Subject: Palletizer for our rental fleet

Hello,

We rent packing equipment to food and consumer-goods packers for seasonal peaks. We want a small robot palletizer that takes cartons from a conveyor and stacks them on a pallet at either side. It will move to a new customer every few months and get rough handling. We would take 300 a year.

Cartons weigh up to 20 kg and measure at least 300 x 200 mm. They arrive in front on a 750 mm high conveyor, six a minute. Pallets are 1200 x 800 mm, lengthways, with 800 mm between them for the station. Stacks end 1500 mm above the floor. A strip of floor 2.6 m across is free in front of the pallets. The station may be 1.6 m from front to back.

We may not drill customers' floors, which are dry and clean. The station must weigh under 450 kg and be lifted by our trucks, with forks 120 mm wide and 45 mm thick at 460 mm centres. Halls are at 5 to 35 °C, with carton dust in the air.

Customers give us 230 V single phase at 16 A, for a 3 kW machine, and air at 6 bar in a 10 mm tube. Our other grippers must fit, so the tool face is ISO 9409-1-80-6-M8. People work beside it without a fence, to ISO 10218-1 and ISO/TS 15066. A carton must stay held when somebody presses the stop or the mains fails.

We can pay 35,000 euro a station. The builder is a machinery maker with a small assembly hall: two fitters per station, and no more than 100,000 euro for all tooling.

Regards,
Fleet purchasing

## Design

**What the pallets ask of the arm**

I put the arm's base axis 500 mm behind the front ends of the pallets. The farthest pallet corner is then 700 mm back and 1200 mm sideways, or 1.39 m away. The gripper and tool flange hang 288 mm below the wrist.

A lifting column is the usual way to reach high stacks. With a fixed shoulder at 1230 mm, a 955 mm upper arm and a 760 mm forearm, the wrist still rises 1.02 m above the shoulder over that corner. The cups then reach 1.96 m, enough to carry a carton up to 0.46 m high over a 1.5 m stack. The column would add cost and a moving cable run for nothing, so the price aim removes it.

Five axes would stack cartons. I add a forearm roll so that the controller can lean the carton sideways when the base starts and stops, which loads the cups less in shear. It costs one more small drive.

**One body between two pallets**

A separate control cabinet would need its own floor space and loose cables at every move. The cabinet therefore surrounds the arm's pedestal, on a deck 660 mm wide. The arm stands on the pedestal, so the sheet metal bears none of its weight.

The pedestal post is 177.8 mm square tube with a 6.35 mm wall. A hard shoulder stop puts an estimated 1500 N m on it. That is under 10 MPa, but stiffness matters: over 860 mm the post's top tilts by 0.0003 rad, about 0.5 mm at the wrist.

**Standing without floor bolts**

Station and carton weigh 390 kg, or 3.83 kN. With feet only 550 mm to each side at the front, the near tipping line passes 413 mm from the base axis and gives 1.58 kN m. The stop takes 1.5 kN m, and the cabinet's weight, farther back where the line runs closer, uses up most of the rest.

Ballast could cure this, but to resist 2.1 kN m the station would weigh over the 450 kg limit. Telescopic outriggers move the near line out to 595 mm. With the cabinet's weight behind the base axis, I estimate that it then takes 2.1 kN m to tip the station. The outriggers slide in the front beam and are held by three set screws each.

Seven M16 feet have non-slip pads. I estimate that a braked stop of the base needs a friction of 0.6, against 0.7 for the pads on a dry, clean floor.

**Six drives of one pattern**

Each joint has a frameless motor, a strain wave gear, a crossed roller bearing, a spring-applied brake and encoders on rotor and output. Four gear sizes and three motors cover six axes, which keeps spares and cost down.

- Shoulder: the 26 kg of carton and gripper ask 26 x 9.81 x 1.715 = 437 N m; with the arm I estimate 880. The motor gives 8.3 x 161 x 0.7 = 935 N m, and the brake holds 12 x 161 = 1930.
- Elbow: about 32 kg of hand and load at 0.76 m make 240 N m, and about 290 with the forearm. The drive is rated at 380.
- Forearm roll: 32 kg, 150 mm to the side, ask 47 of 87 N m. The gear is size 32 because its bearing must take 240 N m of tilt.
- Wrist and tool roll: with the carton hanging straight down they need little at rest. The ratings are again 87 N m.
- Base: it lifts nothing, so the elbow's motor and gear serve. Its output takes all the shoulder's tilt, though. One bearing allows 850 N m, less than the 880 at full stretch. A second, on a ground spacer, raises this to 1700.

**Cast joints, drawn tubes**

Eight arm castings in A356 are sand cast. Dies at 20,000 euro each would cost 160,000, over the whole tooling limit. In the six joint housings, cores leave walls of 6 to 7 mm round the motors, and machining is limited to the joints, bores, cap mouths and small holes. The foot and the forearm root are turned. The caps are moulded in ABS, as each needs ribs and screw wells.

The upper arm is 6061-T6 tube, 101.6 x 6.35 mm. In the 1500 N m stop it sees 37 MPa where its bored end leaves the casting's spigot. Tubes are bonded and screwed to the castings.

At each joint, a socket in one link slides over the output flange of the drive in the other. Four coiled pins take shear without play and allow one position only; radial screws hold the joint under a rubber band.

**Welded base and foam-sealed cabinet**

At this volume, laser-cut sheet and sawn tube need no dedicated forming tools. The deck is 12.7 mm plate on cross tubes and four stiffeners. The side skirts leave fork openings 178 mm wide; the stiffeners above them leave 92 mm of height.

The hood is one bent strip. Its panels close on foam, and air enters through a filter. The isolator and fan stay on the shell, so only an earth wire follows a side panel.

**Holding a carton**

A clamp would need gaps between cartons on the pallet, so I use suction from above. The 40 mm cups stand in an 8 x 5 grid. Six by four cover 245 x 172 mm, inside the smallest carton. At 28 kPa of vacuum, 24 cups of 1257 mm² hold 845 N, over four times the carton's weight. That vacuum is an estimate: 16 open cups leak 72 l/min through their restrictors.

The air valve is normally open and the vent valve normally closed, so loss of electricity leaves the suction on. Without air, though, 16 open cups use up the vacuum under a small, full-weight carton in about half a second, too soon for the vacuum switch to help. A pressure switch on the air valve therefore watches the supply, and the controller sets the carton down while the pressure is still sinking. To release, the vent fills 2.1 l of chamber, in an estimated 0.4 s.

**Power, wires and air**

The 48 V supply could give 3 kW, but the socket's 3 kW must also cover its losses and the other loads. The controller therefore caps the drives at 2.2 kW and plans moves within that. The shoulder alone can use 880 x 2.09 = 1.84 kW at 120°/s, or 2.6 with its gear's losses, so at full stretch it lifts at under 100°/s.

Power and signals run through the hollow joints. Air and the sensor cable run in an outside conduit, where a worn hose can be changed without opening a joint. A rotary union above the hand passes both to the gripper.

The stop first brakes under control. After 1.2 s two contactors open and the motor drivers are disabled. A separate control rail feeds the brakes, so energy from the motors cannot hold them open.

**Building and servicing**

The fitters bolt down the pedestal and wired mounting plate, then lower the cabinet over them. Drives are built on the bench. Links go on from the base outward; the heaviest is an estimated 36 kg, a lift for two with a hoist. The harness, caps, gripper and hoses follow, then the panels. A gauge, put into a hole in each housing, sets the axis's zero.

**Check against the brief**

- Carton: 20 kg met on holding torque over the pallets with the tool down. At the worst corner the wrist is 1.38 m out, so the load asks 26 x 9.81 x 1.38 = 352 N m and the arm at most an estimated 443, together 795 of the shoulder's 935. Full stretch isn't shown: the estimated 880 is too close to 935. The torque must be measured there, and the reach with a full carton limited if it is over. With the tool held level, a full carton can exceed the wrist's rated 87 N m, so the controller must bar that pose. The smallest carton fits; its grip is to be tested.
- Pallets and 1500 mm stacks: met for reach, 1.96 m at the worst corner, with cartons up to 0.46 m high; the buyer has still to name the tallest. Paths round the cabinet are to be tested.
- Six cartons a minute: to be tested, at the speed allowed beside people.
- Space: met; 660 of 800 mm between pallets, 2.30 m across the front, or 2.46 of 2.6 with both outriggers at their longest, and about 1.42 of 1.6 m long.
- Mass: met, at an estimated 370 of 450 kg. Forks: met; 120 x 45 mm forks enter openings of 178 x 92 mm at 462 mm centres.
- Moves and rough handling: not shown. Trials with forklift and lorry must prove the arm, its brakes and the caps.
- No floor bolts: missed for hard stops. The station resists an estimated 2.1 kN m against the 1.5 of a hard stop, but a stop with the arm raised also pushes sideways at shoulder height and may lift a foot for a moment. Brakes and top speed must be matched anew, so that no stop lifts a foot or slides the pads and the load still holds. The pads' grip needs a test too. A wet floor is outside its limits.
- Temperature and dust: to be tested, with drives and cabinet at full load in 35 °C, a cold start at 5 °C and carton dust on the filter.
- Electricity: not shown, as the sum passes by only 3% on an assumed efficiency. Mean drive power is 40 A x 48 V = 1.9 kW, and the controller caps peaks at 46 A x 48 V = 2.2 kW. With 0.1 kW for the control rail and an assumed efficiency of 0.9, the 48 V supply draws 2.3 / 0.9 = 2.56 kW. The 24 V supply adds 0.32 / 0.9 = 0.36 at most, which makes 2.9 kW at the socket. Uncapped peaks of 3 kW at the supply's output would exceed the 3 kW asked. The efficiency and the 16 A breaker are to be tested; if the socket gives over 3 kW, the drives' cap must come down.
- Tool face and air connection: met, with six M8 threads on an 80 mm circle and a push-in union for 10 mm tube. The ejectors are rated at 6 bar, and valves and hoses take some of that, so the vacuum at a customer's 6 bar is to be tested.
- Work beside people: missed. At the shoulder's full speed the wrist moves at 3.6 m/s, contact is sensed only through motor current and encoders, and travel has no hard stops. A safety-rated controller must limit speed, force and travel, with values from contact measurements; this may slow the cycle. Which controller, and which encoders and current sensors it can rely on, has to be worked out.
- Carton held at a stop or mains failure: missed. The valves' rest positions keep the suction on while air is present, but if the mains fail at full speed, the brakes stop the arm hard and a small, heavy carton may slide on its cups. A battery must power the arm and its controls through a controlled stop instead; its size, its charging within the socket's 3 kW and its switching to the 48 V and 24 V rails have to be worked out. If the air pressure sinks, as it may when the compressor loses its mains too, the pressure switch makes the arm set the carton down, but with the mains off that takes the battery as well. If the air fails at once, open cups let a small carton go first. Each cup needs a valve that shuts when it is uncovered, even half over a carton's edge, yet stays open on leaky board; trials must choose it.
- Price and tooling: not costed. Before release, quotes must be set against both limits, with six cap moulds, eight casting patterns and the gripper's profile die in the tooling. The fixed pedestal, shared drives, sand castings and laser-cut sheet serve them.

Two smaller compromises remain: long sheet and tube edges need dressing by hand, and the caps may show slight sink marks over their deepest ribs.

The model that follows doesn't yet have the safety-rated controller, the newly matched brakes, the battery or the cup valves. Please do not release it for building until these are settled and proven.

design.py (build123d, millimetres) builds the pieces and their assembly, and ends with product, the parts list, where each made piece names the folder of its shop programs. Its other words: bodies: what moves as one, the first standing still; joins: how the copies of a body hold; cables: drawn only; order: each copy with the way it comes from, and how far; show: about six seconds of the product at work; yearly: how many are made in a year; spec: the ratings, loads, sizes and flows of such a product; tools: tool points with their payload. Part 1 of 4:

FILE: design.py
"""Fixed-height palletizer: a six-axis collaborative arm with a suction gripper, on its control cabinet and base."""

import functools
import math
from types import SimpleNamespace as Sizes

from build123d import *


# ---------------------------------------------------------------- axes and pose
BASE_X, MOUNT_Z, SHOULDER_RISE = 302, 1030, 200
UPPER_ARM, FOREARM, ARM_OFFSET, WRIST_OFFSET, FLANGE_DROP = 955, 760, 205, 150, 115
SHOULDER_ANGLE, ELBOW_ANGLE = 27.5, 94  # forward of upright; bent from straight
WRIST_ANGLE = 180 - SHOULDER_ANGLE - ELBOW_ANGLE

# ---------------------------------------------------------------- base
DECK_TOP, DECK_T, DECK_FRONT, DECK_REAR, DECK_W = 130, 12.7, -244, 1055, 660
DECK_UNDER = DECK_TOP - DECK_T
BEAM_X, BEAM = -272, Sizes(w=76.2, h=53.975, wall=2.7, r=5, length=1180)
COLLAR, COLLAR_SCREWS = Sizes(w=88.9, h=66.675, wall=5.9, r=8, length=225), (410, 460, 510)
OUTRIGGER = Sizes(w=69.85, h=47.625, wall=3, r=5, length=900)
OUTRIGGER_ENDS, OUTRIGGER_FOOT, COLLAR_FOOT, REAR_FOOT = (-1068, 1226), 40, 550, 262  # telescopic: set to the shortest and the longest of three lengths
OUTRIGGER_STOPS = (-OUTRIGGER_ENDS[0], (OUTRIGGER_ENDS[1] - OUTRIGGER_ENDS[0]) / 2, OUTRIGGER_ENDS[1])  # at each, the small foot's stud finds a hole
REAR_BEAM, PLUG_T = Sizes(w=50.8, h=50.8, wall=3, r=5, length=DECK_W - 8), 4
FRAME_FRONT, FRAME_REAR = BEAM_X + BEAM.w / 2, DECK_REAR - REAR_BEAM.w
STIFFENER, STIFFENER_Y = Sizes(w=76.2, h=25.4, wall=3, r=5, length=FRAME_REAR - FRAME_FRONT), (-235, -105, 105, 235)  # they take the deck's twist
SKIRT_T, SKIRT_R, SKIRT_LIP, SKIRT_LOW, SKIRT_HIGH = 3.04, 3, 30, 8, 72
FORK_FROM, FORK_TO, FORK_TOP = 142, 320, 96
FOOT_THREAD, WELD_NUT_H, LOCK_NUT_H, STUD_HOLE, STUD_WAY, COLLAR_THREAD = 16, 13, 8, 19, 20, 6
NUT_PILOT, NUT_PILOT_H = 18.8, 1.8  # DIN 929 M16: the pilot centres the weld nut in the stud's hole
DECK_SCREWS = [(x, side * y + step) for x, y in ((DECK_FRONT + 12, 135), (DECK_REAR - 25, REAR_FOOT)) for side in (-1, 1) for step in (-20, 20)]

# ---------------------------------------------------------------- pedestal
SOLE_W, SOLE_T, HEAD_D, HEAD_T, HEAD_BORE = 360, 15.88, 290, 24, 100
HEAD_BOSS, HEAD_EDGE, HEAD_STEP, HEAD_GAP, HEAD_FOAM = 250, 0.5, 5.4, 2, 5  # the boss stands through the hood, which squeezes a foam ring on the step from 5 to 3.5
POST = Sizes(w=177.8, h=177.8, wall=6.35, r=12, length=MOUNT_Z - HEAD_T - DECK_TOP - SOLE_T)
GUSSET_W, GUSSET_H, GUSSET_T = 80, 180, 7.94
SOLE_BOLTS = [(i * a, j * b) for a, b in ((150, 60), (60, 150)) for i in (-1, 1) for j in (-1, 1)]

# ---------------------------------------------------------------- cabinet
CAB_L, CAB_W, CAB_H, CAB_FLAT, SLOPE = 1020, 450, MOUNT_Z - DECK_TOP, 570, 22
SHEET, LEDGE_T, BEND_R, CORNER_R, HOOD_LIP = 1.9, 2.28, 2, 13, 40
HOOD_W, FALL = CAB_W - 2 * SHEET, math.tan(math.radians(SLOPE))
HOOD_BOLTS = [(x, y) for x in (24, CAB_L - 24) for y in (-170, 20, 190)]
LOOSE_HOLE = {5: 6.5, 6: 8, 8: 11}  # these take up the error of bent and welded parts
CLINCH = {4: (5.4, 7.9, 2), 5: (6.4, 8.7, 2), 6: (8.7, 11, 4)}  # self-clinching nuts: hole, body, height
MARGIN, SILL, PANEL_GAP, LEDGE_LAP, LEDGE_REACH, SCREW_INSET = 69, 35, 3, 14, 25, 16
TAPE_INSET, TAPE_W, TAPE_T = 3.5, 6, 2.4  # soft foam round each panel; a washer at each screw sets its squeeze, a third
SIDE_SCREW_X, SIDE_SCREW_Z = (348, 755), (213, 583)
FRONT_W, FRONT_SILL, FRONT_H, FRONT_SCREW_Z, FRONT_LEDGE_LOW = 400, 60, 775, (76, 445, 819), 8
VENT, INLET, VENT_W, VENT_R, VENT_PITCH, VENT_HOLE, FAN_PITCH = (581, 705), (780, 190), 108, 32, 9, 6, 105
RECESS, WINDOW_W, WINDOW_R, ISOLATOR_PITCH = (698, 681), 88, 8, 36
RECESS_TUBE, APRON_X, APRON_LOW = Sizes(w=101.6, h=101.6, wall=3, r=6, length=38), (508, 760), 622  # isolator and fan stay on an apron of the near ledge
LAMP_X, LAMP_Y, PANEL_HOLE = 542, 160, 22.3
SCREEN_AT, SCREEN_L, SCREEN_W, SCREEN_RIM = 190, 210, 310, 18  # down the slope
SCREEN_STUDS = [(i * 80, j * (SCREEN_W / 2 + 11)) for i in (-1, 1) for j in (-1, 1)]
BUTTON_AT, STOP_Y, BUTTON_Y = 372, -160, (-50, 20, 90, 160)
GLANDS = {"Mains gland": Sizes(y=-100, z=30, d=20, af=24, high=26, cable=10), "Signal gland": Sizes(y=134, z=34, d=32, af=41, high=40, cable=18)}
AIR_INLET, BULKHEAD, GROMMET, GROMMET_HOLE = (97, 99), Sizes(d=16, af=21, high=24, cable=10), (88, 5), 36
GROMMET_WAYS = {"arm": (13, 6, 2), "air": (8, -7, 3), "tool": (5, 3, -10)}  # each line's diameter, and its place in the grommet
BRACKET_AT, BRACKET_L, BRACKET_W, BRACKET_T, BRACKET_RISE, BRACKET_POSTS, BRACKET_HOLDER = (150, -145), 210, 36, 12.7, 18, (-75, 45), 5
PLATE_T, PLATE_Y, PLATE_L, PLATE_H, PLATE_LIP, PLATE_STEP = 2.66, 30, 585, 660, 40, (110, 30)
PLATE_X = BASE_X + POST.w / 2
PLATE_FEET, PLATE_TIES, PLATE_SCREW_Y = (160, 350, 540), (280, 600), 24
CONTROLLER = Sizes(at=(340, 175), size=(330, 250, 150), ears=(356, 200), screw=6)
DRIVE_SUPPLY = Sizes(at=(215, 430), size=(280, 178, 64), ears=(300, 140), screw=5)
CHOPPER = Sizes(at=(480, 362), size=(150, 76, 45), ears=(170, 56), screw=4)
LOGIC_SUPPLY = Sizes(at=(480, 478), size=(159, 97, 30), ears=(175, 70), screw=4)
RAIL_AT, RAIL_L, RAIL_PITCH, EARTH_AT = (280, 590), 500, 476, (555, 590)
EARTH_STUD, SIDE_EARTH, FRONT_EARTH, HOOD_EARTH = 5, {-1: (827, 645), 1: (520, 690)}, (-130, 700), (-150, 480)
RAIL_UNITS = {"Mains terminals": ((44, 50, 45), (-200,)), "Circuit breaker": ((36, 85, 70), (-155,)), "Contactor": ((45, 78, 86), (-100, -45)), "Power terminal": ((27, 76, 50), (-8, 20)),
              "Safety relay": ((23, 100, 110), (47,)), "Joint breaker": ((18, 85, 70), (70,)), "Terminal row": ((90, 50, 45), (128,)), "Drive breaker": ((18, 85, 70), (188,)), "Control breaker": ((18, 85, 70), (210,))}
WASHER, LOCK_WASHER_T, LUG_T, LUG_L = 1.6, 0.8, 1, 20
VALVE_Z, AIR_SCREWS = 520, 70  # up the post
REGULATOR_AT = (125, 480)  # outside, on the cabinet's back
REGULATOR_UNIONS = [(REGULATOR_AT[0] + side * 65, REGULATOR_AT[1] - 90) for side in (-1, 1)]

# ---------------------------------------------------------------- joint drives
SCREW = {3: (3.4, 0.5), 4: (4.5, 0.7), 5: (5.5, 0.8), 6: (6.6, 1), 8: (9, 1.25), 10: (11, 1.5), 12: (13.5, 1.75), 16: (17.5, 2)}  # clearance hole, pitch
SUNK_HEAD = {4: (8.96, 2.48), 5: (11.2, 3.1), 6: (13.44, 3.72), 8: (17.92, 4.96)}  # ISO 10642: diameter, height
PRESS, BEARING_GRIP, PILOT_PLAY, GLUE_GAP, SEAM, BAND_T, SINK = 0.03, 0.01, 0.1, 0.06, 1, 1.5, 0.5
BEARING_PLAY = 0.02  # the front rotor bearing is bonded; the rear one slides in its cover, on the wave washer
CLIP_PLAY, CLIP_ROOM = 0.02, 1  # a circlip holds the shaft in the front bearing against the wave generator's thrust: its end play, and its gap to the shaft seal
BEARING_SHOULDER, BEARING_RECESS = 1.2, 0.3  # the housing's shoulder on the outer ring, clear of the circlip's lugs; a bearing's seals lie so far below its faces
GEAR_PLAY, GEAR_SPIGOT, REGISTER = 0.02, 1.5, 1  # each part of a gear is centred on the one before it, from the motor housing to the output flange
SOCKET_PLAY, WIDE_SOCKET_PLAY, WIDE_SOCKET = 0.05, 0.1, 150  # a link slides onto its flange; the spring pins then take up the play
PIN_OVER = 0.1  # their holes are drilled so much over size, within H12: a coiled pin, 0.3 to 0.5 over when free, goes in and grips where two holes are 0.1 out of line
TUBE_FLOAT = 1  # the cable tube slides so far either way in its support bearing, which therefore takes no thrust
BAND_GRIP, BAND_LIP, SEAL_GRIP, RIM_GAP, RIM_FOAM = 1.6, 0.2, 0.25, 1, 1.5  # rubber pieces are drawn free, into what they press on
BRIM_CORD, SPLINE_CORD, CORD_LEFT, CORD_ROOM = 1.5, 1, 0.78, 1.35  # the gears' O-rings; their grooves' depth and width, in cords
KEY_W, KEY_SEAT, KEY_WAY, BUSH_WALL, DISC_HUB = 3, 1.8, 1.4, 0.4, 12  # DIN 6885 keys
HEAT_BLOCK = Sizes(length=70, leg=(-62, -49), head=(-56, -36), under=31, step=34, seat=28, screw_y=17.5)  # x in the drive, heights over the rear cover
PAD_T, PAD_GAP = 1.5, 1.2
BEARING_W, SUPPORT_W, SEAL_W, WASHER_H, COVER_T, RING_W, RING_HUB, BOARD_T, LIP = 7, 4, 7, 1.8, 9, 5, 4.5, 1.6, 3
ZERO_HOLE, ZERO_DEPTH = 5, 7  # at an axis's zero a setting gauge enters this hole and the next link's spring pin
SMALL_CLIP = Sizes(t=1.5, groove=28.6, slot=1.6, back=3.5, lug=5, lug_w=4, hole=2, gap=4.2)  # DIN 471 30 x 1.5
LARGE_CLIP = Sizes(t=2, groove=47, slot=2.15, back=5.1, lug=6.9, lug_w=5, hole=2.5, gap=6.3)  # DIN 471 50 x 2
# lead: a phase lead over its insulation, 1.5 and 6 mm2; plug_h: the height over the board at which the heavy cores leave their plugs
SMALL_TRAIN = Sizes(name="Small", journal=30, bearing=42, hub=28, ring_seat=26, bore=20.5, tube=19.05, tube_bore=14, tube_end=17, support=23, clip=SMALL_CLIP,
                    brake=60, brake_h=18, brake_pcd=52, brake_screw=(3, 25), ring=38, post_pcd=75, post=3, post_h=35, board=90, board_hole=23, motor_pitch=7.62, key=6,
                    lead=2.2, lead_hole=2.4, lead_angles=(170, 180, 190, 200), cover_angles=(0, 90, 180, 270), plug_h=24)
LARGE_TRAIN = Sizes(name="Large", journal=50, bearing=65, hub=48, ring_seat=46, bore=35, tube=31.75, tube_bore=25, tube_end=30, support=37, clip=LARGE_CLIP,
                    brake=96, brake_h=22, brake_pcd=84, brake_screw=(4, 30), ring=62, post_pcd=120, post=4, post_h=40, board=150, board_hole=40, motor_pitch=20, key=10,
                    lead=4.2, lead_hole=4.6, lead_angles=(100, 110, 250, 260), cover_angles=(0, 60, 120, 240, 300), plug_h=8)


def drive_sizes(**given):
    """A drive's sizes, with its levels along the axis: z = 0 is its seat in the casting, and the output looks up."""
    d = Sizes(**given)
    d.gear, d.room = d, d.od + 1  # the drive whose gear and motor it has, and the casting's bore round them
    d.z_race = d.flange_t + d.brim_t
    d.z_spline = d.z_race + d.race_h + 1
    d.z_out = d.z_spline + d.spline_h
    d.z_wall = d.flange_t - BEARING_W - 2
    d.z_clip = d.z_wall + BEARING_W
    d.z_seal = d.z_clip + d.train.clip.t + CLIP_ROOM
    d.z_stack = d.z_wall - d.winding - 2
    d.z_cover = d.z_stack - d.stack - d.winding - 3
    d.z_brake = d.z_cover - COVER_T
    d.z_ring = d.z_brake - d.train.brake_h - 1
    d.z_board = d.z_brake - d.train.post_h
    d.z_tube = d.z_board - BOARD_T - 2
    return d


SMALL_MOTOR = dict(motor="Small", train=SMALL_TRAIN, flange_t=5, stator=70, stator_bore=51, rotor_bore=40, stack=18, winding=5, rim=2, pot=82, cover_screw=(3, 16), lead_r=32)
MEDIUM_MOTOR = dict(motor="Medium", train=LARGE_TRAIN, flange_t=8, stator=115, stator_bore=87, rotor_bore=72, stack=25, winding=6.5, rim=2.8, pot=131, cover_screw=(4, 16), lead_r=52.5)
LARGE_MOTOR = dict(motor="Large", train=LARGE_TRAIN, flange_t=8, stator=142, stator_bore=110, rotor_bore=92, stack=30, winding=8, rim=3.5, pot=158, cover_screw=(4, 16), lead_r=61)
# All gears have their catalogue flanges. The shoulder's allows 1530 N m at each stop; a stop on the brake alone puts 1310 to 1500 on it
SMALL = drive_sizes(name="Small", **SMALL_MOTOR, size=25, ratio=100, od=110, pcd=102, bolts=8, bolt=(4, 35), brim_t=3, race=86, race_h=16, teeth=63.5,
                    spline=84, spline_h=12, out_pcd=74, out_bolt=(4, 25), floor=6, spigot=104, socket=18, radial=(5, 14), pin=(6, 10), seat_t=14)
MEDIUM = drive_sizes(name="Medium", **MEDIUM_MOTOR, size=40, ratio=120, od=170, pcd=158, bolts=12, bolt=(6, 50), brim_t=4, race=138, race_h=24, teeth=101.6,
                     spline=135, spline_h=17, out_pcd=120, out_bolt=(6, 40), floor=8, spigot=163, socket=24, radial=(6, 20), pin=(8, 14), seat_t=16)
LARGE = drive_sizes(name="Large", **LARGE_MOTOR, size=50, ratio=160, od=214, pcd=200, bolts=12, bolt=(8, 55), brim_t=4, race=170, race_h=28, teeth=127,
                    spline=168, spline_h=22, out_pcd=150, out_bolt=(8, 45), floor=9, spigot=202, socket=26, radial=(8, 20), pin=(8, 18), seat_t=18)
# All the shoulder's torque tilts the base's output: 880 N m at rest, 1150 at the shoulder's peak and 1500 in a stop on the brake. So the base has the
# elbow's motor and gear, and beyond the circular spline a second crossed roller bearing of the same size: the two allow 2 x 850 N m
STEADY = Sizes(bore=100, heads=6, spacer=177, spacer_bore=140, shift=MEDIUM.z_out - MEDIUM.z_race - 1)  # shift: from the gear's own bearing
BASE_DRIVE = Sizes(**{**vars(MEDIUM), "name": "Base", "z_out": MEDIUM.z_out + MEDIUM.race_h + STEADY.heads, "room": STEADY.spacer + 1, "spigot": 170, "bolt": (6, 90), "out_bolt": (6, 70)})
# The forearm roll's gear is chosen by the tilt on its bearing too: 240 of the 580 N m allowed
ROLL_DRIVE = drive_sizes(name="Roll", **SMALL_MOTOR, size=32, ratio=100, od=142, pcd=132, bolts=12, bolt=(5, 40), brim_t=3, race=113, race_h=20, teeth=81.3,
                         spline=108, spline_h=14, out_pcd=96, out_bolt=(5, 30), floor=7, spigot=134, socket=22, radial=(6, 16), pin=(8, 14), seat_t=14)
MOTOR_DRIVES = {"Small": SMALL, "Medium": MEDIUM, "Large": LARGE}
# on the cap's side of the driver boards; the large board's two 48 V plugs lie flat, and their cores leave PLUG_REACH from the pins
PLUGS = {"Small": {"shaft": (31, 0), "branch": (0, 31), "motor": (-35, 0), "brake": (36, 15), "encoder": (0, -39), "sensor": (-14, -36), "shaft bus": (19, 0), "branch bus": (0, 19)},
         "Large": {"shaft": (65, 0), "branch": (-27, 52), "wrist": (50, -26), "motor": (-62.7, 0), "brake": (63, 26), "encoder": (0, -68), "sensor": (-20, -65), "shaft bus": (29, -24), "branch bus": (26, 32)}}
PLUG_REACH, PLUG_MOUTH, SIGNAL_PLUG_H, MOTOR_PLUG_H, TERMINAL_H, TERMINAL_HOLE = 40, 24, 8, 14, 9, 4.3
UPRIGHT_HOLES = [(3, x, -3.175) for x in (-6.17, 6.17)]  # diameter and place: the pegs of a Mega-Fit header, and the pegs and pins of a Mini-Fit Sr.
FLAT_HOLES = [(3, 11.5, y) for y in (-10.73, 10.73)] + [(2.8, x, y) for x in (-2.5, 2.5) for y in (-5, 5)]
POWER_PLUGS = {"Small": {"shaft": (UPRIGHT_HOLES, 180), "branch": (UPRIGHT_HOLES, 270)}, "Large": {"shaft": (FLAT_HOLES, 180), "branch": (FLAT_HOLES, 0), "wrist": (UPRIGHT_HOLES, 180)}}
POST_ANGLE, BRAKE_ANGLE, HEAD_ANGLE, HEAD_EARS = 45, 90, 270, 10

# ---------------------------------------------------------------- arm
UPPER_TUBE = Sizes(d=101.6, wall=6.35, start=268, end=UPPER_ARM - 190, screw=(6, 14), spigot=45)
FORE_TUBE = Sizes(d=88.9, wall=4.76, start=228, end=FOREARM - 125, screw=(5, 12), spigot=40)
TUBE_SCREWS, TUBE_SCREW_AT, SPIGOT_WALL, CLAMP_W, CLAMP_T, CLAMP_SEAT, CONDUIT = 8, 11, 8, 20, 0.8, 7, 25
TUBE_STOCK, TUBE_RELIEF = 0.4, 2  # the tubes' ends are bored out by so much a side, and so far past the spigots
CAP_WALL, CAP_DRAFT, CORE_STOCK, BULGE_CROWN = 2.5, 1, 2.5, 900
CAP_RIBS, RIB_T, RIB_DRAFT, TAB_W, TAB_DROP, TAB_PLAY = 12, 1.2, 0.5, 6, 4, 0.25  # each rib of a cap ends in a tab that bears in the housing's mouth
RIB_ROOT = 1  # the radius where ribs and wells meet a cap's wall
MOUTH_STOCK, MOUTH_DEPTH = 1.6, 5  # the mouth is milled out by so much, to so far under the rim


def housing_sizes(**given):
    """A joint housing's sizes: z runs along its barrel toward the cap, y along its branch, from where the two axes cross."""
    h = Sizes(**{"bulge": 0, "slant": 0, "kink": 0, "takes": None, "tube": None, "branch": None, "flare": None, "nub": None, "throat": 0, **given})
    h.seat = h.nose + h.drive.z_out - SEAM
    h.mouth = h.wall - MOUTH_STOCK
    h.boss = h.seat - h.drive.z_board + BOARD_T + h.post_h
    return h


# branch: (y, radius, blend) outside, room: the same inside; flare: (y, half width, z from, z to, fullness); nub: (z, root, tip, height)
# throat: the core's radius between flare and barrel, which keeps the wall even under the outer blend
BASE = housing_sizes(name="Base", drive=BASE_DRIVE, r=93, wall=7, nose=-102, rim=42, kink=-86, slant=19, top=126, edge=18, post_h=25, bulge=28, corner=66, step=-56, blend=6,
                     takes=LARGE, end=138, end_r=111, branch=[(0, 74), (87, 77, 26), (109, 111, 5)], room=[(0, 68), (90, 71, 26), (109, 96, 2)])
SHOULDER = housing_sizes(name="Shoulder", drive=LARGE, r=BASE.end_r, wall=6, nose=-66, rim=72, top=128, edge=30, post_h=20, tube=UPPER_TUBE, end=UPPER_TUBE.start, blend=10, throat=16,
                         flare=[(0, 102, -56, 60, 3), (54, 97, -56, 60, 3), (107, 86, -55, 59, 2.8), (161, 73, -54, 56, 2.5), (214, 59, -52, 52, 2.2)])
ELBOW = housing_sizes(name="Elbow", drive=MEDIUM, r=90, wall=6, nose=-92, rim=57, top=94, edge=14, post_h=25, tube=UPPER_TUBE, end=UPPER_ARM - UPPER_TUBE.end, bulge=24, corner=80, step=-58, blend=8,
                      flare=[(0, 83, -74, 46, 3), (38, 79, -73, 46, 3), (76, 72, -69, 47, 2.8), (114, 62, -62, 48, 2.5), (152, 54, -54, 50, 2.2)])
ROLL = housing_sizes(name="Roll", drive=ROLL_DRIVE, r=75, wall=6, nose=-96, rim=36, kink=-31, slant=27, top=100, edge=14, post_h=65, bulge=19, corner=58, step=-68, blend=8,
                     takes=MEDIUM, end=112, end_r=90, branch=[(0, 56), (45, 70, 60), (79, 90, 15)], room=[(0, 51), (47, 65, 60), (73, 76, 6)])
WRIST = housing_sizes(name="Wrist", drive=SMALL, r=59, wall=6, nose=-62, rim=28, kink=-30, slant=21, top=94, edge=12, post_h=30, tube=FORE_TUBE, end=FOREARM - FORE_TUBE.end, blend=8,
                      branch=[(0, 48), (72, 52, 120), (114, FORE_TUBE.d / 2, 40)], room=[(0, 43), (72, 47, 120), (112, 32, 10)])
HAND = housing_sizes(name="Hand", drive=SMALL, r=WRIST.r, wall=6, nose=-68, rim=48, kink=-45, slant=13, top=94, edge=14, post_h=35, blend=5, nub=(-53, 24, 12, 13),
                     takes=SMALL, end=WRIST_OFFSET - 63, end_r=WRIST.r, branch=[(0, 54), (59, 55, 8), (66, 59, 4)], room=[(0, 48.5), (52, 48.5), (59, 47)])
HOUSINGS = (BASE, SHOULDER, ELBOW, ROLL, WRIST, HAND)
FOOT_H, FOOT_R, FOOT_PCD, FOOT_BOLTS, FOOT_FLANGE, FOOT_BORE, FOOT_PILOT = SHOULDER_RISE + BASE.nose - SEAM, 114, 206, 8, 16, 156, 3
FOOT_SPIGOT, FOOT_SPOT, SOCKET_Z, SOCKET_THREAD, SOCKET_FLAT, SOCKET_SPOT = 168, 18, 40, 24, 97, 36
FOOT_PIN, FOOT_PIN_L, FOOT_PIN_R, FOOT_PIN_PROUD = 8, 20, 98, 8  # the spigot centres the arm on its pedestal, and one dowel clocks it
FOOT_SLOT_L, FOOT_SLOT_W, FOOT_SLOT_DEPTH = 12, FOOT_PIN + 0.03, FOOT_PIN_PROUD + 2  # the dowel's slot is radial, so it never strains the spigot
ROOT_R, ROOT_L = ROLL.r, FORE_TUBE.start + ROLL.nose - SEAM
TOOL_H, TOOL_D, TOOL_PCD, TOOL_RECESS, TOOL_PIN = FLANGE_DROP + HAND.nose - SEAM, 100, 80, 50, 8  # ISO 9409-1-80-6-M8
SLIP_PLATE_D, SLIP_PLATE_T, SLIP_POST, SLIP_PCD, SLIP_HOLE, SLEEVE_D, SLEEVE_L = 118, 6.35, 35, 48, 22, 13.7, 11
SLEEVE_NECK, SLEEVE_BORE, DRIVE_SLOT, DRIVE_SLOT_L = 17, 12, 3.5, 4  # the rotary union's sleeve floats in the cable tube, with its lug in a slot

# ---------------------------------------------------------------- gripper: z = 0 at the tool flange's face
SPOOL_H, SPOOL_D, SPOOL_BORE, SPOOL_FLANGE, SPOOL_PCD, SPOOL_WINDOW = 56, 56, 22, 10, 40, 18
TOP_W, TOP_T, SPACER_L, SPACER_W, SPACER_T, TOP_SCREW_X = 160, 6.35, 120, 25.4, 15.875, 45
GRIP_L, GRIP_W, GRIP_H, GRIP_ROOF, GRIP_FLOOR, GRIP_SIDE, WEB_Y, WEB_T = 308, 220, 46, 3, 6, 4.5, 66, 10
RIB_W, RIB_H, SLOT_DEPTH = 18, 6, 2  # the rib under the roof takes the vacuum switch's thread
GRIP_TOP = -SPOOL_H - TOP_T - SPACER_T
END_T, END_W, END_H, END_SCREW_Z, END_SINK, GASKET_T, GASKET_GAP = 16, 224, 50, 12, 4.5, 1.5, 1.2
EJECTOR_Y, EJECTOR_D, EJECTOR_SEAT, CORD, CORD_GROOVE = 87, 19, 5.5, 1.5, 1.2  # gaskets and O-rings are squeezed by a fifth
CORD_AT = GRIP_L / 2 + GASKET_GAP + 3
CUP_GRID, CUP_PITCH, G18, SWITCH_X = (8, 5), (41, 44), (9.73, 0.907), 110  # G1/8: diameter, pitch
G14, G14_CORE, VENT_VALVE = (13.16, 1.337), 11.8, Sizes(y=30, thread=9, af=22, neck=10, coil=30, length=40)  # G1/4; the valve is on the exhaust plate's outer face
CUPS = [((i - (CUP_GRID[0] - 1) / 2) * CUP_PITCH[0], (j - (CUP_GRID[1] - 1) / 2) * CUP_PITCH[1]) for i in range(CUP_GRID[0]) for j in range(CUP_GRID[1])]
CORNER_SCREW, CORNER_LAND = (102, 16), 4.5
END_SCREWS = [(i * y, j * z) for y, z in ((WEB_Y, END_SCREW_Z), CORNER_SCREW) for i in (-1, 1) for j in (-1, 1)]
TOP_SCREWS = [(i * TOP_SCREW_X, j * WEB_Y) for i in (-1, 1) for j in (-1, 1)]

# ---------------------------------------------------------------- sketches and features that many pieces share
UP, DOWN, CUT = (Align.CENTER, Align.CENTER, Align.MIN), (Align.CENTER, Align.CENTER, Align.MAX), Mode.SUBTRACT


def polar(radius, angle, z=0):
    return Vector(radius * math.cos(math.radians(angle)), radius * math.sin(math.radians(angle)), z)


def bevelled(points):
    """The corners of an outline of (x, y) and (x, y, chamfer)."""
    out = []
    for k, p in enumerate(points):
        here = Vector(p[:2])
        ends = [here + (Vector(q[:2]) - here).normalized() * p[2] for q in (points[k - 1], points[(k + 1) % len(points)])] if len(p) > 2 else [here]
        out += [(e.X, e.Y) for e in ends]
    return out


def rounded(points):
    """The face inside an outline of (x, y) and (x, y, radius)."""
    edges, ends = [], []
    for k, p in enumerate(points):
        here = Vector(p[:2])
        a, b = ((Vector(q[:2]) - here).normalized() for q in (points[k - 1], points[(k + 1) % len(points)]))
        half, radius = math.radians(a.get_angle(b)) / 2, p[2] if len(p) > 2 else 0
        ends.append([here + way * (radius / math.tan(half)) for way in (a, b)])
        if radius:
            edges.append(Edge.make_three_point_arc(ends[-1][0], here + (a + b).normalized() * (radius / math.sin(half) - radius), ends[-1][1]))
    edges += [Edge.make_line(p[1], q[0]) for p, q in zip(ends, ends[1:] + ends[:1]) if (p[1] - q[0]).length > 1e-6]
    face = Face(Wire(edges))
    return face if face.normal_at().Z > 0 else -face


def half_section(points):
    """A turned piece's half section, from (radius, z) and (radius, z, chamfer)."""
    return Plane.XZ * rounded(bevelled(points))


def ring_section(inner, outer, low, high, chamfer=0):
    return half_section([(d / 2, z, chamfer) if chamfer else (d / 2, z) for d, z in ((inner, low), (outer, low), (outer, high), (inner, high))])


def hexagon(af, z=0):
    return Pos(0, 0, z) * rounded([tuple(polar(af / math.sqrt(3), 60 * k))[:2] for k in range(6)])


def hole_circle(d, pcd, count, top, depth, start=0):
    with Locations((0, 0, top)), PolarLocations(pcd / 2, count, start):
        Cylinder(d / 2, depth, align=DOWN, mode=CUT)


def holes(d, depth, *spots):
    """Holes that go down from each spot, along its -z."""
    with Locations(*spots):
        Cylinder(d / 2, depth, align=DOWN, mode=CUT)


def pilot_depth(m, depth):
    return depth + 3 * SCREW[m][1]


def blind_threads(m, depth, *spots):
    holes(m - SCREW[m][1], pilot_depth(m, depth), *spots)
    holes(m, depth, *spots)


def countersunk_holes(m, depth, *spots, sink=SINK):
    """For ISO 10642 screws; on a round face the head lies a little under the crown."""
    head, clear = SUNK_HEAD[m][0] / 2 + sink, SCREW[m][0] / 2
    tool = Solid.revolve(half_section([(0, 0.5), (head + 0.5, 0.5), (clear, clear - head), (clear, -depth), (0, -depth)]), 360, Axis.Z)
    with Locations(*spots):
        add(tool, mode=CUT)


def circle_spots(pcd, count, z, start=0, flip=False):
    return [Pos(polar(pcd / 2, start + k * 360 / count, z)) * Rot(180 * flip, 0, 0) for k in range(count)]


def radial_spots(radius, count, z):
    """Places round a cylinder, half a pitch off the x axis, whose z points outward."""
    return [Rot(0, 0, (k + 0.5) * 360 / count) * Pos(radius, 0, z) * Rot(0, 90, 0) for k in range(count)]


def socket_spots(drive, radius):
    """The radial screws of a socket whose mouth is at z = 0."""
    return radial_spots(radius - BAND_T, drive.bolts, drive.socket / 2)


def pin_spots(drive, radius, z):
    """Four spring pins between a socket's screws. One stands a pitch off, so that the link goes on in one position only"""
    return [Rot(0, 0, angle) * Pos(radius, 0, z) * Rot(0, 90, 0) for angle in (0, 90, 180, 270 + 360 / drive.bolts)]


def socket_bore(drive):
    return (drive.spigot + (WIDE_SOCKET_PLAY if drive.spigot > WIDE_SOCKET else SOCKET_PLAY)) / 2


def socket_cuts(drive, radius, mouth):
    """The bore that takes a drive's output flange, the step for the gap band, and the radial holes for screws and pins."""
    bore = socket_bore(drive)
    add(mouth * Solid.revolve(half_section([(0, -1), (bore + 1.5, -1), (bore, 0.5), (bore, drive.socket), (0, drive.socket)]), 360, Axis.Z), mode=CUT)
    add(mouth * Solid.revolve(ring_section(2 * (radius - BAND_T), 2 * radius + 6, -1, drive.socket), 360, Axis.Z), mode=CUT)
    countersunk_holes(drive.radial[0], radius - bore + 1, *[mouth * spot for spot in socket_spots(drive, radius)])
    holes(drive.pin[0] + PIN_OVER, radius - bore + 1, *[mouth * spot for spot in pin_spots(drive, radius, drive.socket / 2)])


def tube_seat(tube):
    return tube.d / 2 - tube.wall + TUBE_STOCK


def spigot_radius(tube):
    return tube_seat(tube) - PILOT_PLAY / 2


def spigot_spots(tube):
    return radial_spots(spigot_radius(tube), TUBE_SCREWS, TUBE_SCREW_AT)


# ================================================================ the arm's castings and covers
def bulge_outline(h, inset=0):
    """The side of a barrel that faces away from its branch stands out, to hold the driver board and the plugs."""
    r, deep = h.r - inset, h.r + h.bulge - inset
    return [(r, 0), (-r, 0), (-r, 3 - deep, h.corner - inset), (0, -deep, 300), (r, 3 - deep, h.corner - inset)]


def cap_outline(h, inset=0):
    with BuildSketch() as outline:
        if h.bulge:
            add(rounded([(h.r - inset, h.r - inset, h.r - inset), (inset - h.r, h.r - inset, h.r - inset), *bulge_outline(h, inset)[2:]]))
        else:
            Circle(h.r - inset)
    return outline.face()


def rim_height(h, y):
    return h.rim + max(y - h.kink, 0) * math.tan(math.radians(h.slant))


def above_rim(h, lift=0, margin=12):
    """All that lies above the face where cap and housing meet: flat, then slanting up over the branch."""
    far = h.r + margin
    line = [(y, rim_height(h, y) + lift) for y in (-far - h.bulge, h.kink, far)]
    with BuildPart() as space:
        extrude(Plane.YZ * rounded([*(line if h.slant else line[::2]), (far, 400), (-far - h.bulge, 400)]), far, both=True)
    return space.part


def oval(y, half, low, high, power):
    """A section of a flare: an ellipse at power 2."""
    turns = [(math.sin(k * math.pi / 16), math.cos(k * math.pi / 16)) for k in range(32)]
    scale_of = lambda s, c: (abs(s) ** power + abs(c) ** power) ** (-1 / power)
    points = [(half * s * scale_of(s, c), y, (low + high) / 2 + (high - low) / 2 * c * scale_of(s, c)) for s, c in turns]
    return Face(Wire(Edge.make_spline(points, periodic=True, parameters=list(range(33)))))


def branch_mouth(h):
    """The end of the branch: z points into a socket, or out along a spigot."""
    return Location(Plane((0, h.end, 0), x_dir=(1, 0, 0), z_dir=(0, -1 if h.takes else 1, 0)))


def drive_seat(h):
    return Pos(0, 0, h.seat) * Rot(0, 180, 0)


def zero_spot(h):
    return Pos(-h.r, 0, h.seat + h.drive.seat_t / 2) * Rot(0, -90, 0)


@functools.cache
def housing_skin(name, lift=0):
    """The outer body: barrel, bulge and branch."""
    h = next(h for h in HOUSINGS if h.name == name)
    with BuildPart() as skin:
        revolve(Plane.XZ * rounded([(0, h.nose), (h.r, h.nose), (h.r, h.top), (0, h.top)]), Axis.Z)
        barrel = skin.part
        if h.flare:
            r = h.tube.d / 2
            branch = loft([oval(*row) for row in (*h.flare, (h.end, r, -r, r, 2))], mode=Mode.PRIVATE)
        else:
            branch = revolve(rounded([(0, 0), *[(p[1], p[0], *p[2:]) for p in h.branch], (h.end_r if h.takes else h.tube.d / 2, h.end), (0, h.end)]), Axis.Y, mode=Mode.PRIVATE)
        add(branch)
        fillet(new_edges(barrel, branch, combined=skin.part), h.blend)
        if h.nub:
            z, root, tip, high = h.nub
            revolve(Pos(0, 0, z) * rounded([(h.r - 2, 0), (h.r + high, 0), (h.r + high, tip / 2, 3), (h.r - 2, root / 2)]), Axis((0, 0, z), (1, 0, 0)))
        if h.bulge:
            with BuildPart() as bulge:
                extrude(Pos(0, 0, h.step) * rounded(bulge_outline(h, 0.4)), h.top - h.step)
                with Locations(Pos(0, 0, h.step + BULGE_CROWN) * Rot(90, 0, 0)):  # its underside is crowned, to leave the sand
                    Cylinder(BULGE_CROWN, 400, mode=Mode.INTERSECT)
                fillet(bulge.faces().sort_by(Axis.Z)[0].edges().filter_by(lambda e: e.center().Y < -1), 14)
        add(above_rim(h, lift), mode=CUT)
    return skin.part


@functools.cache
def housing_room(name):
    """What the sand core leaves free: the bay under the cap, the way to the branch, and the bores with their stock."""
    h = next(h for h in HOUSINGS if h.name == name)
    d, past = h.drive, 40
    nose, pilot, bay, ring = d.room / 2 - CORE_STOCK, d.pot / 2 - CORE_STOCK, h.r - h.wall, h.seat + d.seat_t
    far = h.end + past + (h.tube.spigot if h.tube else 0)
    with BuildPart() as room:
        if h.flare:
            r, bore = h.tube.d / 2, spigot_radius(h.tube) - SPIGOT_WALL
            flare = loft([oval(y, w - h.wall - 0.5, a + h.wall, b - h.wall, n) for y, w, a, b, n in h.flare] + [oval(h.end - 8, bore + 4, -bore - 4, bore + 4, 2)])
            if h.throat:
                barrel = Cylinder(bay - 2, 2 * h.top, rotation=(0, 0, -90))
                fillet(new_edges(flare, barrel, combined=room.part), h.throat)
                Cylinder(bay - 1.5, 2 * h.top + 2, mode=CUT)
            revolve(rounded([(0, h.end - 30), (bore, h.end - 30), (bore, far), (0, far)]), Axis.Y)
        else:
            bore = h.takes.spigot / 2 - 5 if h.takes else spigot_radius(h.tube) - SPIGOT_WALL
            inside = [(p[1], p[0], *p[2:]) for p in h.room]
            revolve(rounded([(0, 0), *inside[:-1], (bore, *inside[-1][1:]), (bore, far), (0, far)]), Axis.Y)
        with Locations((0, 0, ring)):  # the wall round the gear and the ring that carries the drive stay whole
            Cylinder(h.r - 1.5, 200, align=DOWN, mode=CUT)
        revolve(Plane.XZ * rounded([(0, h.nose - past), (nose, h.nose - past), (nose, h.seat - CORE_STOCK, 2), (pilot, h.seat - CORE_STOCK, 2), (pilot, ring + 0.5, 2),
                                    (bay, ring + 0.5, 1.5), (bay, h.top + past), (0, h.top + past)]), Axis.Z)
        if h.bulge:
            with BuildPart() as bulge:
                extrude(Pos(0, 0, ring + 2) * rounded(bulge_outline(h, h.wall + 0.4)), h.top + past - ring - 2)
                fillet(bulge.edges().group_by(Axis.Z)[0].filter_by(lambda e: e.center().Y < -1), 6)
        if h is BASE:  # its ring stands high, so the bulge is cored down beside the gear
            with BuildPart() as pocket:
                extrude(Pos(0, 0, h.step + 12) * rounded(bulge_outline(h, h.wall + 1)), ring - h.step + 4)
                Box(1.7 * h.r, 400, 400, mode=Mode.INTERSECT)
                Cylinder(h.r + 2, 400, mode=CUT)
                fillet(pocket.edges().filter_by(Axis.Z).filter_by(lambda e: abs(e.center().X) > 0.8 * h.r) + pocket.edges().group_by(Axis.Z)[0], 4)
    return room.part


def make_housing(h):
    d = h.drive
    with BuildPart() as housing:
        add(housing_skin(h.name))
        if h.tube:
            r = spigot_radius(h.tube)
            add(branch_mouth(h) * Solid.revolve(half_section([(0, 0), (r, 0), (r, h.tube.spigot, 1), (0, h.tube.spigot)]), 360, Axis.Z))
        add(housing_room(h.name), mode=CUT)
        extrude(Pos(0, 0, h.rim - MOUTH_DEPTH) * cap_outline(h, h.mouth), h.top, mode=CUT)
        nose, pilot = d.room / 2, (d.pot + PILOT_PLAY) / 2
        revolve(half_section([(0, h.nose - 1), (nose + 1.5, h.nose - 1), (nose, h.nose + 0.5), (nose, h.seat), (pilot, h.seat), (pilot, h.seat + d.seat_t + 1), (0, h.seat + d.seat_t + 1)]), Axis.Z, mode=CUT)
        holes(d.bolt[0], d.seat_t + 2, *[drive_seat(h) * spot for spot in circle_spots(d.pcd, d.bolts, 0, 180 / d.bolts)])
        holes(ZERO_HOLE, ZERO_DEPTH + 3, zero_spot(h) * Pos(0, 0, 3))
        if h.takes:
            socket_cuts(h.takes, h.end_r, branch_mouth(h))
        else:
            holes(h.tube.screw[0], SPIGOT_WALL + 1, *[branch_mouth(h) * spot * Pos(0, 0, 0.2) for spot in spigot_spots(h.tube)])
    return housing.part


def cap_body(h, inset=0):
    with BuildPart() as body:
        extrude(Pos(0, 0, h.rim - MOUTH_DEPTH) * cap_outline(h, inset), h.top - inset - h.rim + MOUTH_DEPTH, taper=CAP_DRAFT)
        fillet(body.edges().group_by(Axis.Z)[-1], h.edge - inset)
    return body.part


def cap_bosses(h):
    """The outside and the inside of the four wells for the cap's screws."""
    m, tall = h.drive.train.post, h.top - h.boss
    well, lean = m + 0.9, tall * math.tan(math.radians(1))
    outside = half_section([(0, 0), (well + 1.8, 0), (well + 1.8 + lean, tall - 1), (0, tall - 1)])
    inside = half_section([(0, -1), (SCREW[m][0] / 2, -1), (SCREW[m][0] / 2, CAP_WALL), (well, CAP_WALL), (well + lean, tall + 1), (0, tall + 1)])
    spots = circle_spots(h.drive.train.post_pcd, 4, h.boss, POST_ANGLE)
    return [[spot * Solid.revolve(face, 360, Axis.Z) for spot in spots] for face in (outside, inside)]


def tab_spots(h):
    """The tips of a cap's tabs, on their bearing edges; x points out of the cap."""
    edge, aims = cap_outline(h, h.mouth + TAB_PLAY).outer_wire(), [polar(3 * h.r, (k + 0.5) * 360 / CAP_RIBS) for k in range(CAP_RIBS)]
    tips = [edge.distance_to_with_closest_points(aim)[1] for aim in aims]
    return [Location(Plane((tip.X, tip.Y, rim_height(h, tip.Y) - TAB_DROP), x_dir=aim - tip, z_dir=(0, 0, 1))) for tip, aim in zip(tips, aims)]


def cap_ribs(h):
    """The tabs lead a push on the cap into the housing, so that the standoffs only hold it down: 140 N put 47 N and 19 MPa on one."""
    tall, heel = h.top - h.rim + TAB_DROP, TAB_DROP + RIM_GAP + 2
    lean = tall * math.tan(math.radians(RIB_DRAFT))
    with BuildPart() as rib:
        extrude(Plane.XZ * rounded([(-TAB_W, 0), (-0.8, 0), (0, 1.5), (0.05, heel), (h.mouth, heel), (h.mouth, tall), (-TAB_W - 2 * lean, tall)]), 5, both=True)
        extrude(Plane.YZ * rounded([(-RIB_T / 2, 0), (RIB_T / 2, 0), (RIB_T / 2 + lean, tall), (-RIB_T / 2 - lean, tall)]), 20, both=True, mode=Mode.INTERSECT)
    with BuildPart() as ribs:
        add([spot * rib.part for spot in tab_spots(h)])
        add(cap_body(h, CAP_WALL / 2), mode=Mode.INTERSECT)
    return ribs.part


def cap_room(h, ribs, bosses):
    """A cap's hollow, rounded where ribs and wells meet the wall. A stub of a rib that lies all in the cap's rounded edge has no room for that."""
    bare, blended = cap_body(h, CAP_WALL), bosses + [rib for rib in ribs.solids() if rib.bounding_box().size.Z > h.edge + TAB_DROP]
    with BuildPart() as room:
        add(bare)
        add(blended, mode=CUT)
        fillet(new_edges(bare, *blended, combined=room.part), RIB_ROOT)
    return room.part


def make_cap(h):
    (bosses, wells), ribs = cap_bosses(h), cap_ribs(h)
    with BuildPart() as cap:
        add(cap_body(h))
        add(cap_room(h, ribs, bosses), mode=CUT)
        add(above_rim(h, RIM_GAP), mode=Mode.INTERSECT)
        add(ribs)
        add(wells, mode=CUT)
        if h is HAND:
            holes(SLIP_HOLE, 5, (0, 0, h.top + 1))
    return cap.part


def make_cap_gasket(h):
    """A foam strip on the cap's rim; the cap's standoffs set its squeeze, a third."""
    with BuildPart() as gasket:
        add(cap_body(h))
        add(cap_body(h, CAP_WALL), mode=CUT)
        add(above_rim(h, RIM_GAP - RIM_FOAM), mode=Mode.INTERSECT)
        add(above_rim(h, RIM_GAP), mode=CUT)
    return gasket.part


def band_bore(radius):
    return 2 * (radius - BAND_T) - BAND_GRIP


def make_gap_band(drive, radius):
    """Covers the screws and the seam: its greased edge runs on the housing's nose."""
    with BuildPart() as band:
        revolve(ring_section(band_bore(radius), 2 * radius, -SEAM - BAND_LIP, drive.socket), Axis.Z)
    return band.part


def arm_tube_section(tube):
    length, seat, bore, deep = tube.end - tube.start, tube_seat(tube), tube.d / 2 - tube.wall, tube.spigot + TUBE_RELIEF
    return half_section([(seat, 0, 0.5), (tube.d / 2, 0), (tube.d / 2, length), (seat, length, 0.5), (seat, length - deep), (bore, length - deep - 1), (bore, deep + 1), (seat, deep)])


def make_arm_tube(tube):
    with BuildPart() as part:
        revolve(arm_tube_section(tube), Axis.Z)
        countersunk_holes(tube.screw[0], tube.wall + 1, *arm_tube_spots(tube))
    return part.part


def arm_tube_spots(tube):
    return [spot for z in (TUBE_SCREW_AT, tube.end - tube.start - TUBE_SCREW_AT) for spot in radial_spots(tube.d / 2, TUBE_SCREWS, z)]


FOOT_SECTION = [(FOOT_BORE / 2, -FOOT_PILOT, 0.5), (FOOT_SPIGOT / 2, -FOOT_PILOT, 0.5), (FOOT_SPIGOT / 2, 0), (FOOT_R, 0, 0.5), (FOOT_R, 8), (BASE.r + 2, 64), (BASE.r, 74), (BASE.r, FOOT_H), (FOOT_BORE / 2, FOOT_H)]
FOOT_MOUTH, FOOT_PORT = Pos(0, 0, FOOT_H) * Rot(180, 0, 0), Pos(-SOCKET_FLAT, 0, SOCKET_Z) * Rot(0, -90, 0)


def make_arm_foot():
    with BuildPart() as foot:
        revolve(half_section(FOOT_SECTION), Axis.Z)
        socket_cuts(BASE_DRIVE, BASE.r, FOOT_MOUTH)
        with BuildSketch():
            with Locations((0, FOOT_PIN_R)):
                SlotOverall(FOOT_SLOT_L, FOOT_SLOT_W, rotation=90)
        extrude(amount=FOOT_SLOT_DEPTH, mode=CUT)
        hole_circle(FOOT_SPOT, FOOT_PCD, FOOT_BOLTS, FOOT_H, FOOT_H - FOOT_FLANGE, 180 / FOOT_BOLTS)
        hole_circle(SCREW[10][0], FOOT_PCD, FOOT_BOLTS, FOOT_FLANGE, FOOT_FLANGE + 1, 180 / FOOT_BOLTS)
        holes(SOCKET_SPOT, 30, FOOT_PORT * Pos(0, 0, 30))
        holes(SOCKET_THREAD, 26, FOOT_PORT)
    return foot.part


def root_outside():
    r = spigot_radius(FORE_TUBE)
    return [(ROOT_R, 0), (ROOT_R, 31, 50), (FORE_TUBE.d / 2, ROOT_L - 12, 70), (FORE_TUBE.d / 2, ROOT_L), (r, ROOT_L), (r, ROOT_L + FORE_TUBE.spigot - 1), (r - 1, ROOT_L + FORE_TUBE.spigot)]


def root_inside(past=0):
    bore, mouth = spigot_radius(FORE_TUBE) - SPIGOT_WALL, ROLL_DRIVE.spigot / 2 - 5
    return [(bore, ROOT_L + FORE_TUBE.spigot + past), (bore, ROOT_L - 8, 10), (44, ROOT_L - 35, 40), (mouth, 42, 30), (mouth, -past)]


def make_forearm_root():
    with BuildPart() as root:
        revolve(Plane.XZ * rounded(root_outside() + root_inside()), Axis.Z)
        socket_cuts(ROLL_DRIVE, ROOT_R, Location())
        holes(FORE_TUBE.screw[0], SPIGOT_WALL + 1, *[Pos(0, 0, ROOT_L) * spot * Pos(0, 0, 0.2) for spot in spigot_spots(FORE_TUBE)])
    return root.part


TOOL_SECTION = [(45, 0), (HAND.r, 0), (HAND.r, 21), (TOOL_D / 2, 32), (TOOL_D / 2, TOOL_H, 1), (TOOL_RECESS / 2, TOOL_H, 0.5), (TOOL_RECESS / 2, TOOL_H - 6), (18, TOOL_H - 6, 0.5), (18, TOOL_H - 16, 0.5), (45, TOOL_H - 16)]


def make_tool_flange():
    with BuildPart() as flange:
        revolve(half_section(TOOL_SECTION), Axis.Z)
        socket_cuts(SMALL, HAND.r, Location())
        hole_circle(8, TOOL_PCD, 6, TOOL_H, 17)
        hole_circle(TOOL_PIN, TOOL_PCD, 1, TOOL_H, 17, 90)
    return flange.part


def make_slip_ring_plate():
    with BuildPart() as plate:
        Cylinder(SLIP_PLATE_D / 2, SLIP_PLATE_T, align=UP)
        Hole(SLIP_HOLE / 2)
        hole_circle(SCREW[SMALL_TRAIN.post][0], SMALL_TRAIN.post_pcd, 4, SLIP_PLATE_T, SLIP_PLATE_T, POST_ANGLE)
        hole_circle(SCREW[4][0], SLIP_PCD, 4, SLIP_PLATE_T, SLIP_PLATE_T, 45)
    return plate.part


# ================================================================ joint drives, in the drive's own frame
def brim_bore(d):
    return d.race / 2 - 1

def motor_housing_section(d):
    t, stator = d.train, (d.stator + GLUE_GAP) / 2
    seat, seal, seal_top = (t.bearing + BEARING_PLAY) / 2, t.bearing / 2, d.z_seal + SEAL_W
    spigot, land = brim_bore(d) - GEAR_PLAY / 2, d.flange_t + GEAR_SPIGOT
    return [(seal, seal_top, 0.5), (seal + 3, seal_top, 0.5), (seal + 3, land), (spigot, land, 0.3), (spigot, d.flange_t), (d.od / 2, d.flange_t, 0.5), (d.od / 2, 0, 0.5), (d.pot / 2, 0), (d.pot / 2, d.z_cover, 1),
            (stator, d.z_cover, 0.5), (stator, d.z_stack), (stator - d.rim + 0.7, d.z_stack), (stator - d.rim + 0.7, d.z_wall), (seat, d.z_wall, 0.5), (seat, d.z_clip),
            (seal - BEARING_SHOULDER, d.z_clip), (seal - BEARING_SHOULDER, d.z_seal), (seal, d.z_seal)]


def cover_screw_spots(d, z):
    return [Pos(polar((d.pot + d.stator) / 4, angle, z)) * Rot(180, 0, 0) for angle in d.train.cover_angles]


def lead_spots(d, z):
    """The three phases and the winding's thermistor each have a hole of their own in the rear cover."""
    return [Pos(polar(d.lead_r, angle, z)) * Rot(180, 0, 0) for angle in d.train.lead_angles]


def block_screw_spots(z):
    return [Pos(sum(HEAT_BLOCK.leg) / 2, side * HEAT_BLOCK.screw_y, z) for side in (-1, 1)]


def make_motor_housing(d):
    with BuildPart() as housing:
        revolve(half_section(motor_housing_section(d)), Axis.Z)
        hole_circle(SCREW[d.bolt[0]][0], d.pcd, d.bolts, d.flange_t, d.flange_t, 180 / d.bolts)
        blind_threads(d.cover_screw[0], 9, *cover_screw_spots(d, d.z_cover))
    return housing.part


def rear_cover_section(d):
    seat, floor, pilot = (d.train.bearing + BEARING_PLAY) / 2, d.z_cover + 1.5 - BEARING_W - WASHER_H, d.stator / 2
    return [(seat, d.z_cover + 1.5, 0.5), (pilot, d.z_cover + 1.5, 0.5), (pilot, d.z_cover), (d.pot / 2, d.z_cover), (d.pot / 2, d.z_brake, 0.5), (seat - 3, d.z_brake, 0.5), (seat - 3, floor), (seat, floor)]


def make_rear_cover(d):
    t, top = d.train, d.z_cover + 1.5
    with BuildPart() as cover:
        revolve(half_section(rear_cover_section(d)), Axis.Z)
        holes(SCREW[d.cover_screw[0]][0], COVER_T + 1.5, *cover_screw_spots(d, d.z_brake))
        hole_circle(t.brake_screw[0], t.brake_pcd, 3, top, COVER_T + 1.5, BRAKE_ANGLE)
        hole_circle(t.post, t.post_pcd, 4, top, COVER_T + 1.5, POST_ANGLE)
        holes(t.lead_hole + 2 * BUSH_WALL, COVER_T + 1.5, *lead_spots(d, d.z_brake))
        if t is LARGE_TRAIN:
            holes(4, COVER_T + 1.5, *block_screw_spots(top))
    return cover.part


def rotor_shaft_steps(d):
    """Diameter, top and bottom of each step, from the gear back to the encoder."""
    t, magnets = d.train, d.z_stack - d.stack - 2
    levels = [d.z_out - 2, d.z_spline + 1, d.z_wall, d.z_stack + 2, magnets, magnets - 2, d.z_cover + 1.5, d.z_brake, d.z_ring, d.z_ring - RING_W]
    diameters = [t.hub + PRESS, t.journal + BEARING_GRIP, t.journal + 4, d.rotor_bore - GLUE_GAP, d.rotor_bore + 4, t.journal + 4, t.journal + BEARING_GRIP, t.hub + PRESS, t.ring_seat - BEARING_PLAY]
    return list(zip(diameters, levels, levels[1:]))


def rotor_shaft_section(d, stock=0):
    t, steps = d.train, rotor_shaft_steps(d)
    outside = []
    for k, (dia, top, low) in enumerate(steps):  # every step that takes a part has a lead-in on the side that the part comes from
        r = dia / 2 + stock * (k not in (2, 4, 5))
        outside += [(r, top, 0.4), (r, low)] if k < 4 else [(r, top), (r, low, 0.4)]
    end, seat = steps[-1][2], (t.support + BEARING_PLAY) / 2
    return [(t.bore / 2, steps[0][1], 0.5), *outside, (seat, end, 0.3), (seat, end + SUPPORT_W), (t.bore / 2, end + SUPPORT_W)]


def key_spots(d):
    """On the floors of the keyways for the wave generator and the brake disc; z points outward."""
    return [Pos(d.train.hub / 2 - KEY_SEAT, 0, z) * Rot(0, 90, 0) for z in ((d.z_spline + d.z_out - 1) / 2, d.z_brake - DISC_HUB / 2)]


def make_key(t):
    with BuildPart() as key:
        with BuildSketch():
            SlotOverall(t.key, KEY_W)
        extrude(amount=KEY_W)
    return key.part


def hub_keyway(t):
    Box(t.hub / 2 + KEY_WAY, KEY_W, 200, align=(Align.MIN, Align.CENTER, Align.CENTER), mode=CUT)


def clip_groove(d):
    """Bottom and top of the circlip's groove; its spare width lies under the bearing's corner."""
    top = d.z_clip + d.train.clip.t + CLIP_PLAY
    return top - d.train.clip.slot, top


def make_circlip(c):
    """Drawn sprung into its groove. The outline is off centre, so that the ring thins toward its lugs."""
    inner, across, hanging = c.groove / 2, (c.gap + c.lug_w) / 2, (Align.CENTER, Align.MAX)
    with BuildPart() as clip:
        with BuildSketch() as flat:
            with Locations((0, 0.2 * c.back)):
                Circle(inner + 0.8 * c.back)
            with Locations((-across, -0.6 * inner), (across, -0.6 * inner)):
                Rectangle(c.lug_w, inner + c.lug, align=hanging)
            Circle(inner + c.lug, mode=Mode.INTERSECT)
            Circle(inner, mode=CUT)
            Rectangle(c.gap, inner + 2 * c.lug, align=hanging, mode=CUT)
            fillet(flat.vertices(), 0.15 * c.back)
            down = math.sqrt((inner + c.lug - c.hole) ** 2 - across**2)
            with Locations((-across, -down), (across, -down)):
                Circle(c.hole / 2, mode=CUT)
        extrude(amount=c.t)
    return clip.part


def make_rotor_shaft(d):
    """The track of the shaft seal's lip is induction hardened, as DIN 3760 asks."""
    key = make_key(d.train)
    with BuildPart() as shaft:
        revolve(half_section(rotor_shaft_section(d)), Axis.Z)
        revolve(ring_section(d.train.clip.groove, d.train.bearing, *clip_groove(d)), Axis.Z, mode=CUT)
        add([spot * key for spot in key_spots(d)], mode=CUT)
    return shaft.part


def output_flange_section(d):
    """Its lip goes round the circular spline; the base's stands on a boss, over the screws' heads, and goes into the second bearing's bore."""
    hub, pocket, pilot, foot = d.train.tube_end / 2, d.out_pcd / 2 + 0.75 * d.out_bolt[0] + 1.5, (d.spline + GEAR_PLAY) / 2, d.z_out - STEADY.heads
    under = [(d.spigot / 2, d.z_out - LIP, 0.5), (pilot, d.z_out - LIP, 0.5), (pilot, d.z_out)]
    if d is BASE_DRIVE:
        pilot = (STEADY.bore - GEAR_PLAY) / 2
        under = [(d.spigot / 2, d.z_out, 0.5), (d.spline / 2, d.z_out), (d.spline / 2, foot, 0.5), (pilot, foot), (pilot, foot - LIP, 0.5), (pilot - 4, foot - LIP, 0.5), (pilot - 4, d.z_out)]
    return [(hub, d.z_out + d.floor), (pocket, d.z_out + d.floor), (pocket, d.z_out + d.socket, 0.5), (d.spigot / 2, d.z_out + d.socket, 1), *under, (hub, d.z_out, 0.5)]


def flange_grip(d):
    """The metal under the heads of an output flange's screws."""
    return d.floor + STEADY.heads * (d is BASE_DRIVE)


def flange_thread_spots(d):
    return radial_spots(d.spigot / 2, d.bolts, d.z_out + d.socket / 2)


def make_output_flange(d):
    section = output_flange_section(d)
    with BuildPart() as flange:
        revolve(half_section(section), Axis.Z)
        hole_circle(SCREW[d.out_bolt[0]][0], d.out_pcd, d.bolts, d.z_out + d.floor, flange_grip(d))
        holes(d.radial[0], d.spigot / 2 - section[1][0] + 1, *flange_thread_spots(d))
        holes(d.pin[0] + PIN_OVER, d.spigot / 2 - section[1][0] + 1, *pin_spots(d, d.spigot / 2, d.z_out + d.socket / 2))
    return flange.part


def cable_tube_section(d):
    t, top, seat = d.train, d.z_out + d.floor, d.z_ring - RING_W + SUPPORT_W + TUBE_FLOAT
    return [(t.tube_bore / 2, top, 0.5), ((t.tube_end - GLUE_GAP) / 2, top, 0.4), ((t.tube_end - GLUE_GAP) / 2, d.z_out), (t.tube / 2, d.z_out), (t.tube / 2, seat),
            ((t.tube_end - BEARING_PLAY) / 2, seat), ((t.tube_end - BEARING_PLAY) / 2, d.z_tube, 0.4), (t.tube_bore / 2, d.z_tube, 0.5)]


def make_cable_tube(d):
    with BuildPart() as tube:
        revolve(half_section(cable_tube_section(d)), Axis.Z)
        if d is SMALL:
            with Locations((0, 0, d.z_tube)):
                Box(2 * d.train.tube, DRIVE_SLOT, DRIVE_SLOT_L, align=UP, mode=CUT)
    return tube.part


def make_lead_bush(t):
    with BuildPart() as bush:
        revolve(ring_section(t.lead_hole, t.lead_hole + 2 * BUSH_WALL - GLUE_GAP, -COVER_T - 1.5, 0), Axis.Z)
    return bush.part


BLOCK_H = LARGE_TRAIN.post_h - PAD_GAP


def heat_block_outline():
    """In (x, z): the leg stands on the rear cover, and the head reaches over the brake, under all six transistors."""
    b = HEAT_BLOCK
    return [(b.leg[0], 0), (b.leg[1], 0), (b.leg[1], b.under), (b.head[1], b.under), (b.head[1], BLOCK_H), (b.head[0], BLOCK_H), (b.head[0], b.step), (b.leg[0], b.step)]


def make_heat_block():
    """Screwed down on thermal paste, it leads the bridges' 21 W at rated current into the rear cover: 1.3 K/W with vias and pad."""
    with BuildPart() as block:
        extrude(Plane.XZ * rounded(heat_block_outline()), HEAT_BLOCK.length / 2, both=True)
        holes(SCREW[4][0], BLOCK_H, *block_screw_spots(BLOCK_H))
        holes(8, BLOCK_H - HEAT_BLOCK.seat, *block_screw_spots(BLOCK_H))
    return block.part


def make_heat_pad():
    with BuildPart() as pad:
        with Locations((sum(HEAT_BLOCK.head) / 2, 0, BLOCK_H)):
            Box(HEAT_BLOCK.head[1] - HEAT_BLOCK.head[0], HEAT_BLOCK.length, PAD_T, align=UP)
    return pad.part


def make_driver_board(t):
    with BuildPart() as board:
        Cylinder(t.board / 2, BOARD_T, align=UP)
        Hole(t.board_hole / 2)
        hole_circle(t.post + 0.3, t.post_pcd, 4, BOARD_T, BOARD_T, POST_ANGLE)
        for name, (pattern, turn) in POWER_PLUGS[t.name].items():
            plug = Pos(PLUGS[t.name][name][0], -PLUGS[t.name][name][1], BOARD_T) * Rot(0, 0, turn)
            for d, x, y in pattern:
                holes(d, BOARD_T, plug * Pos(x, y))
        if t is LARGE_TRAIN:
            holes(TERMINAL_HOLE, BOARD_T, *[(PLUGS[t.name]["motor"][0], k * t.motor_pitch, BOARD_T) for k in (-1, 0, 1)])
    return board.part


def gear_seals(d):
    """Bore, cord and middle plane of the O-rings that shut the grease in: under the brim, and under the output flange."""
    return [(2 * round(brim_bore(d) + 1.5), BRIM_CORD, d.flange_t + BRIM_CORD * CORD_LEFT / 2), (round(d.teeth + 2.1), SPLINE_CORD, d.z_out - SPLINE_CORD * CORD_LEFT / 2)]
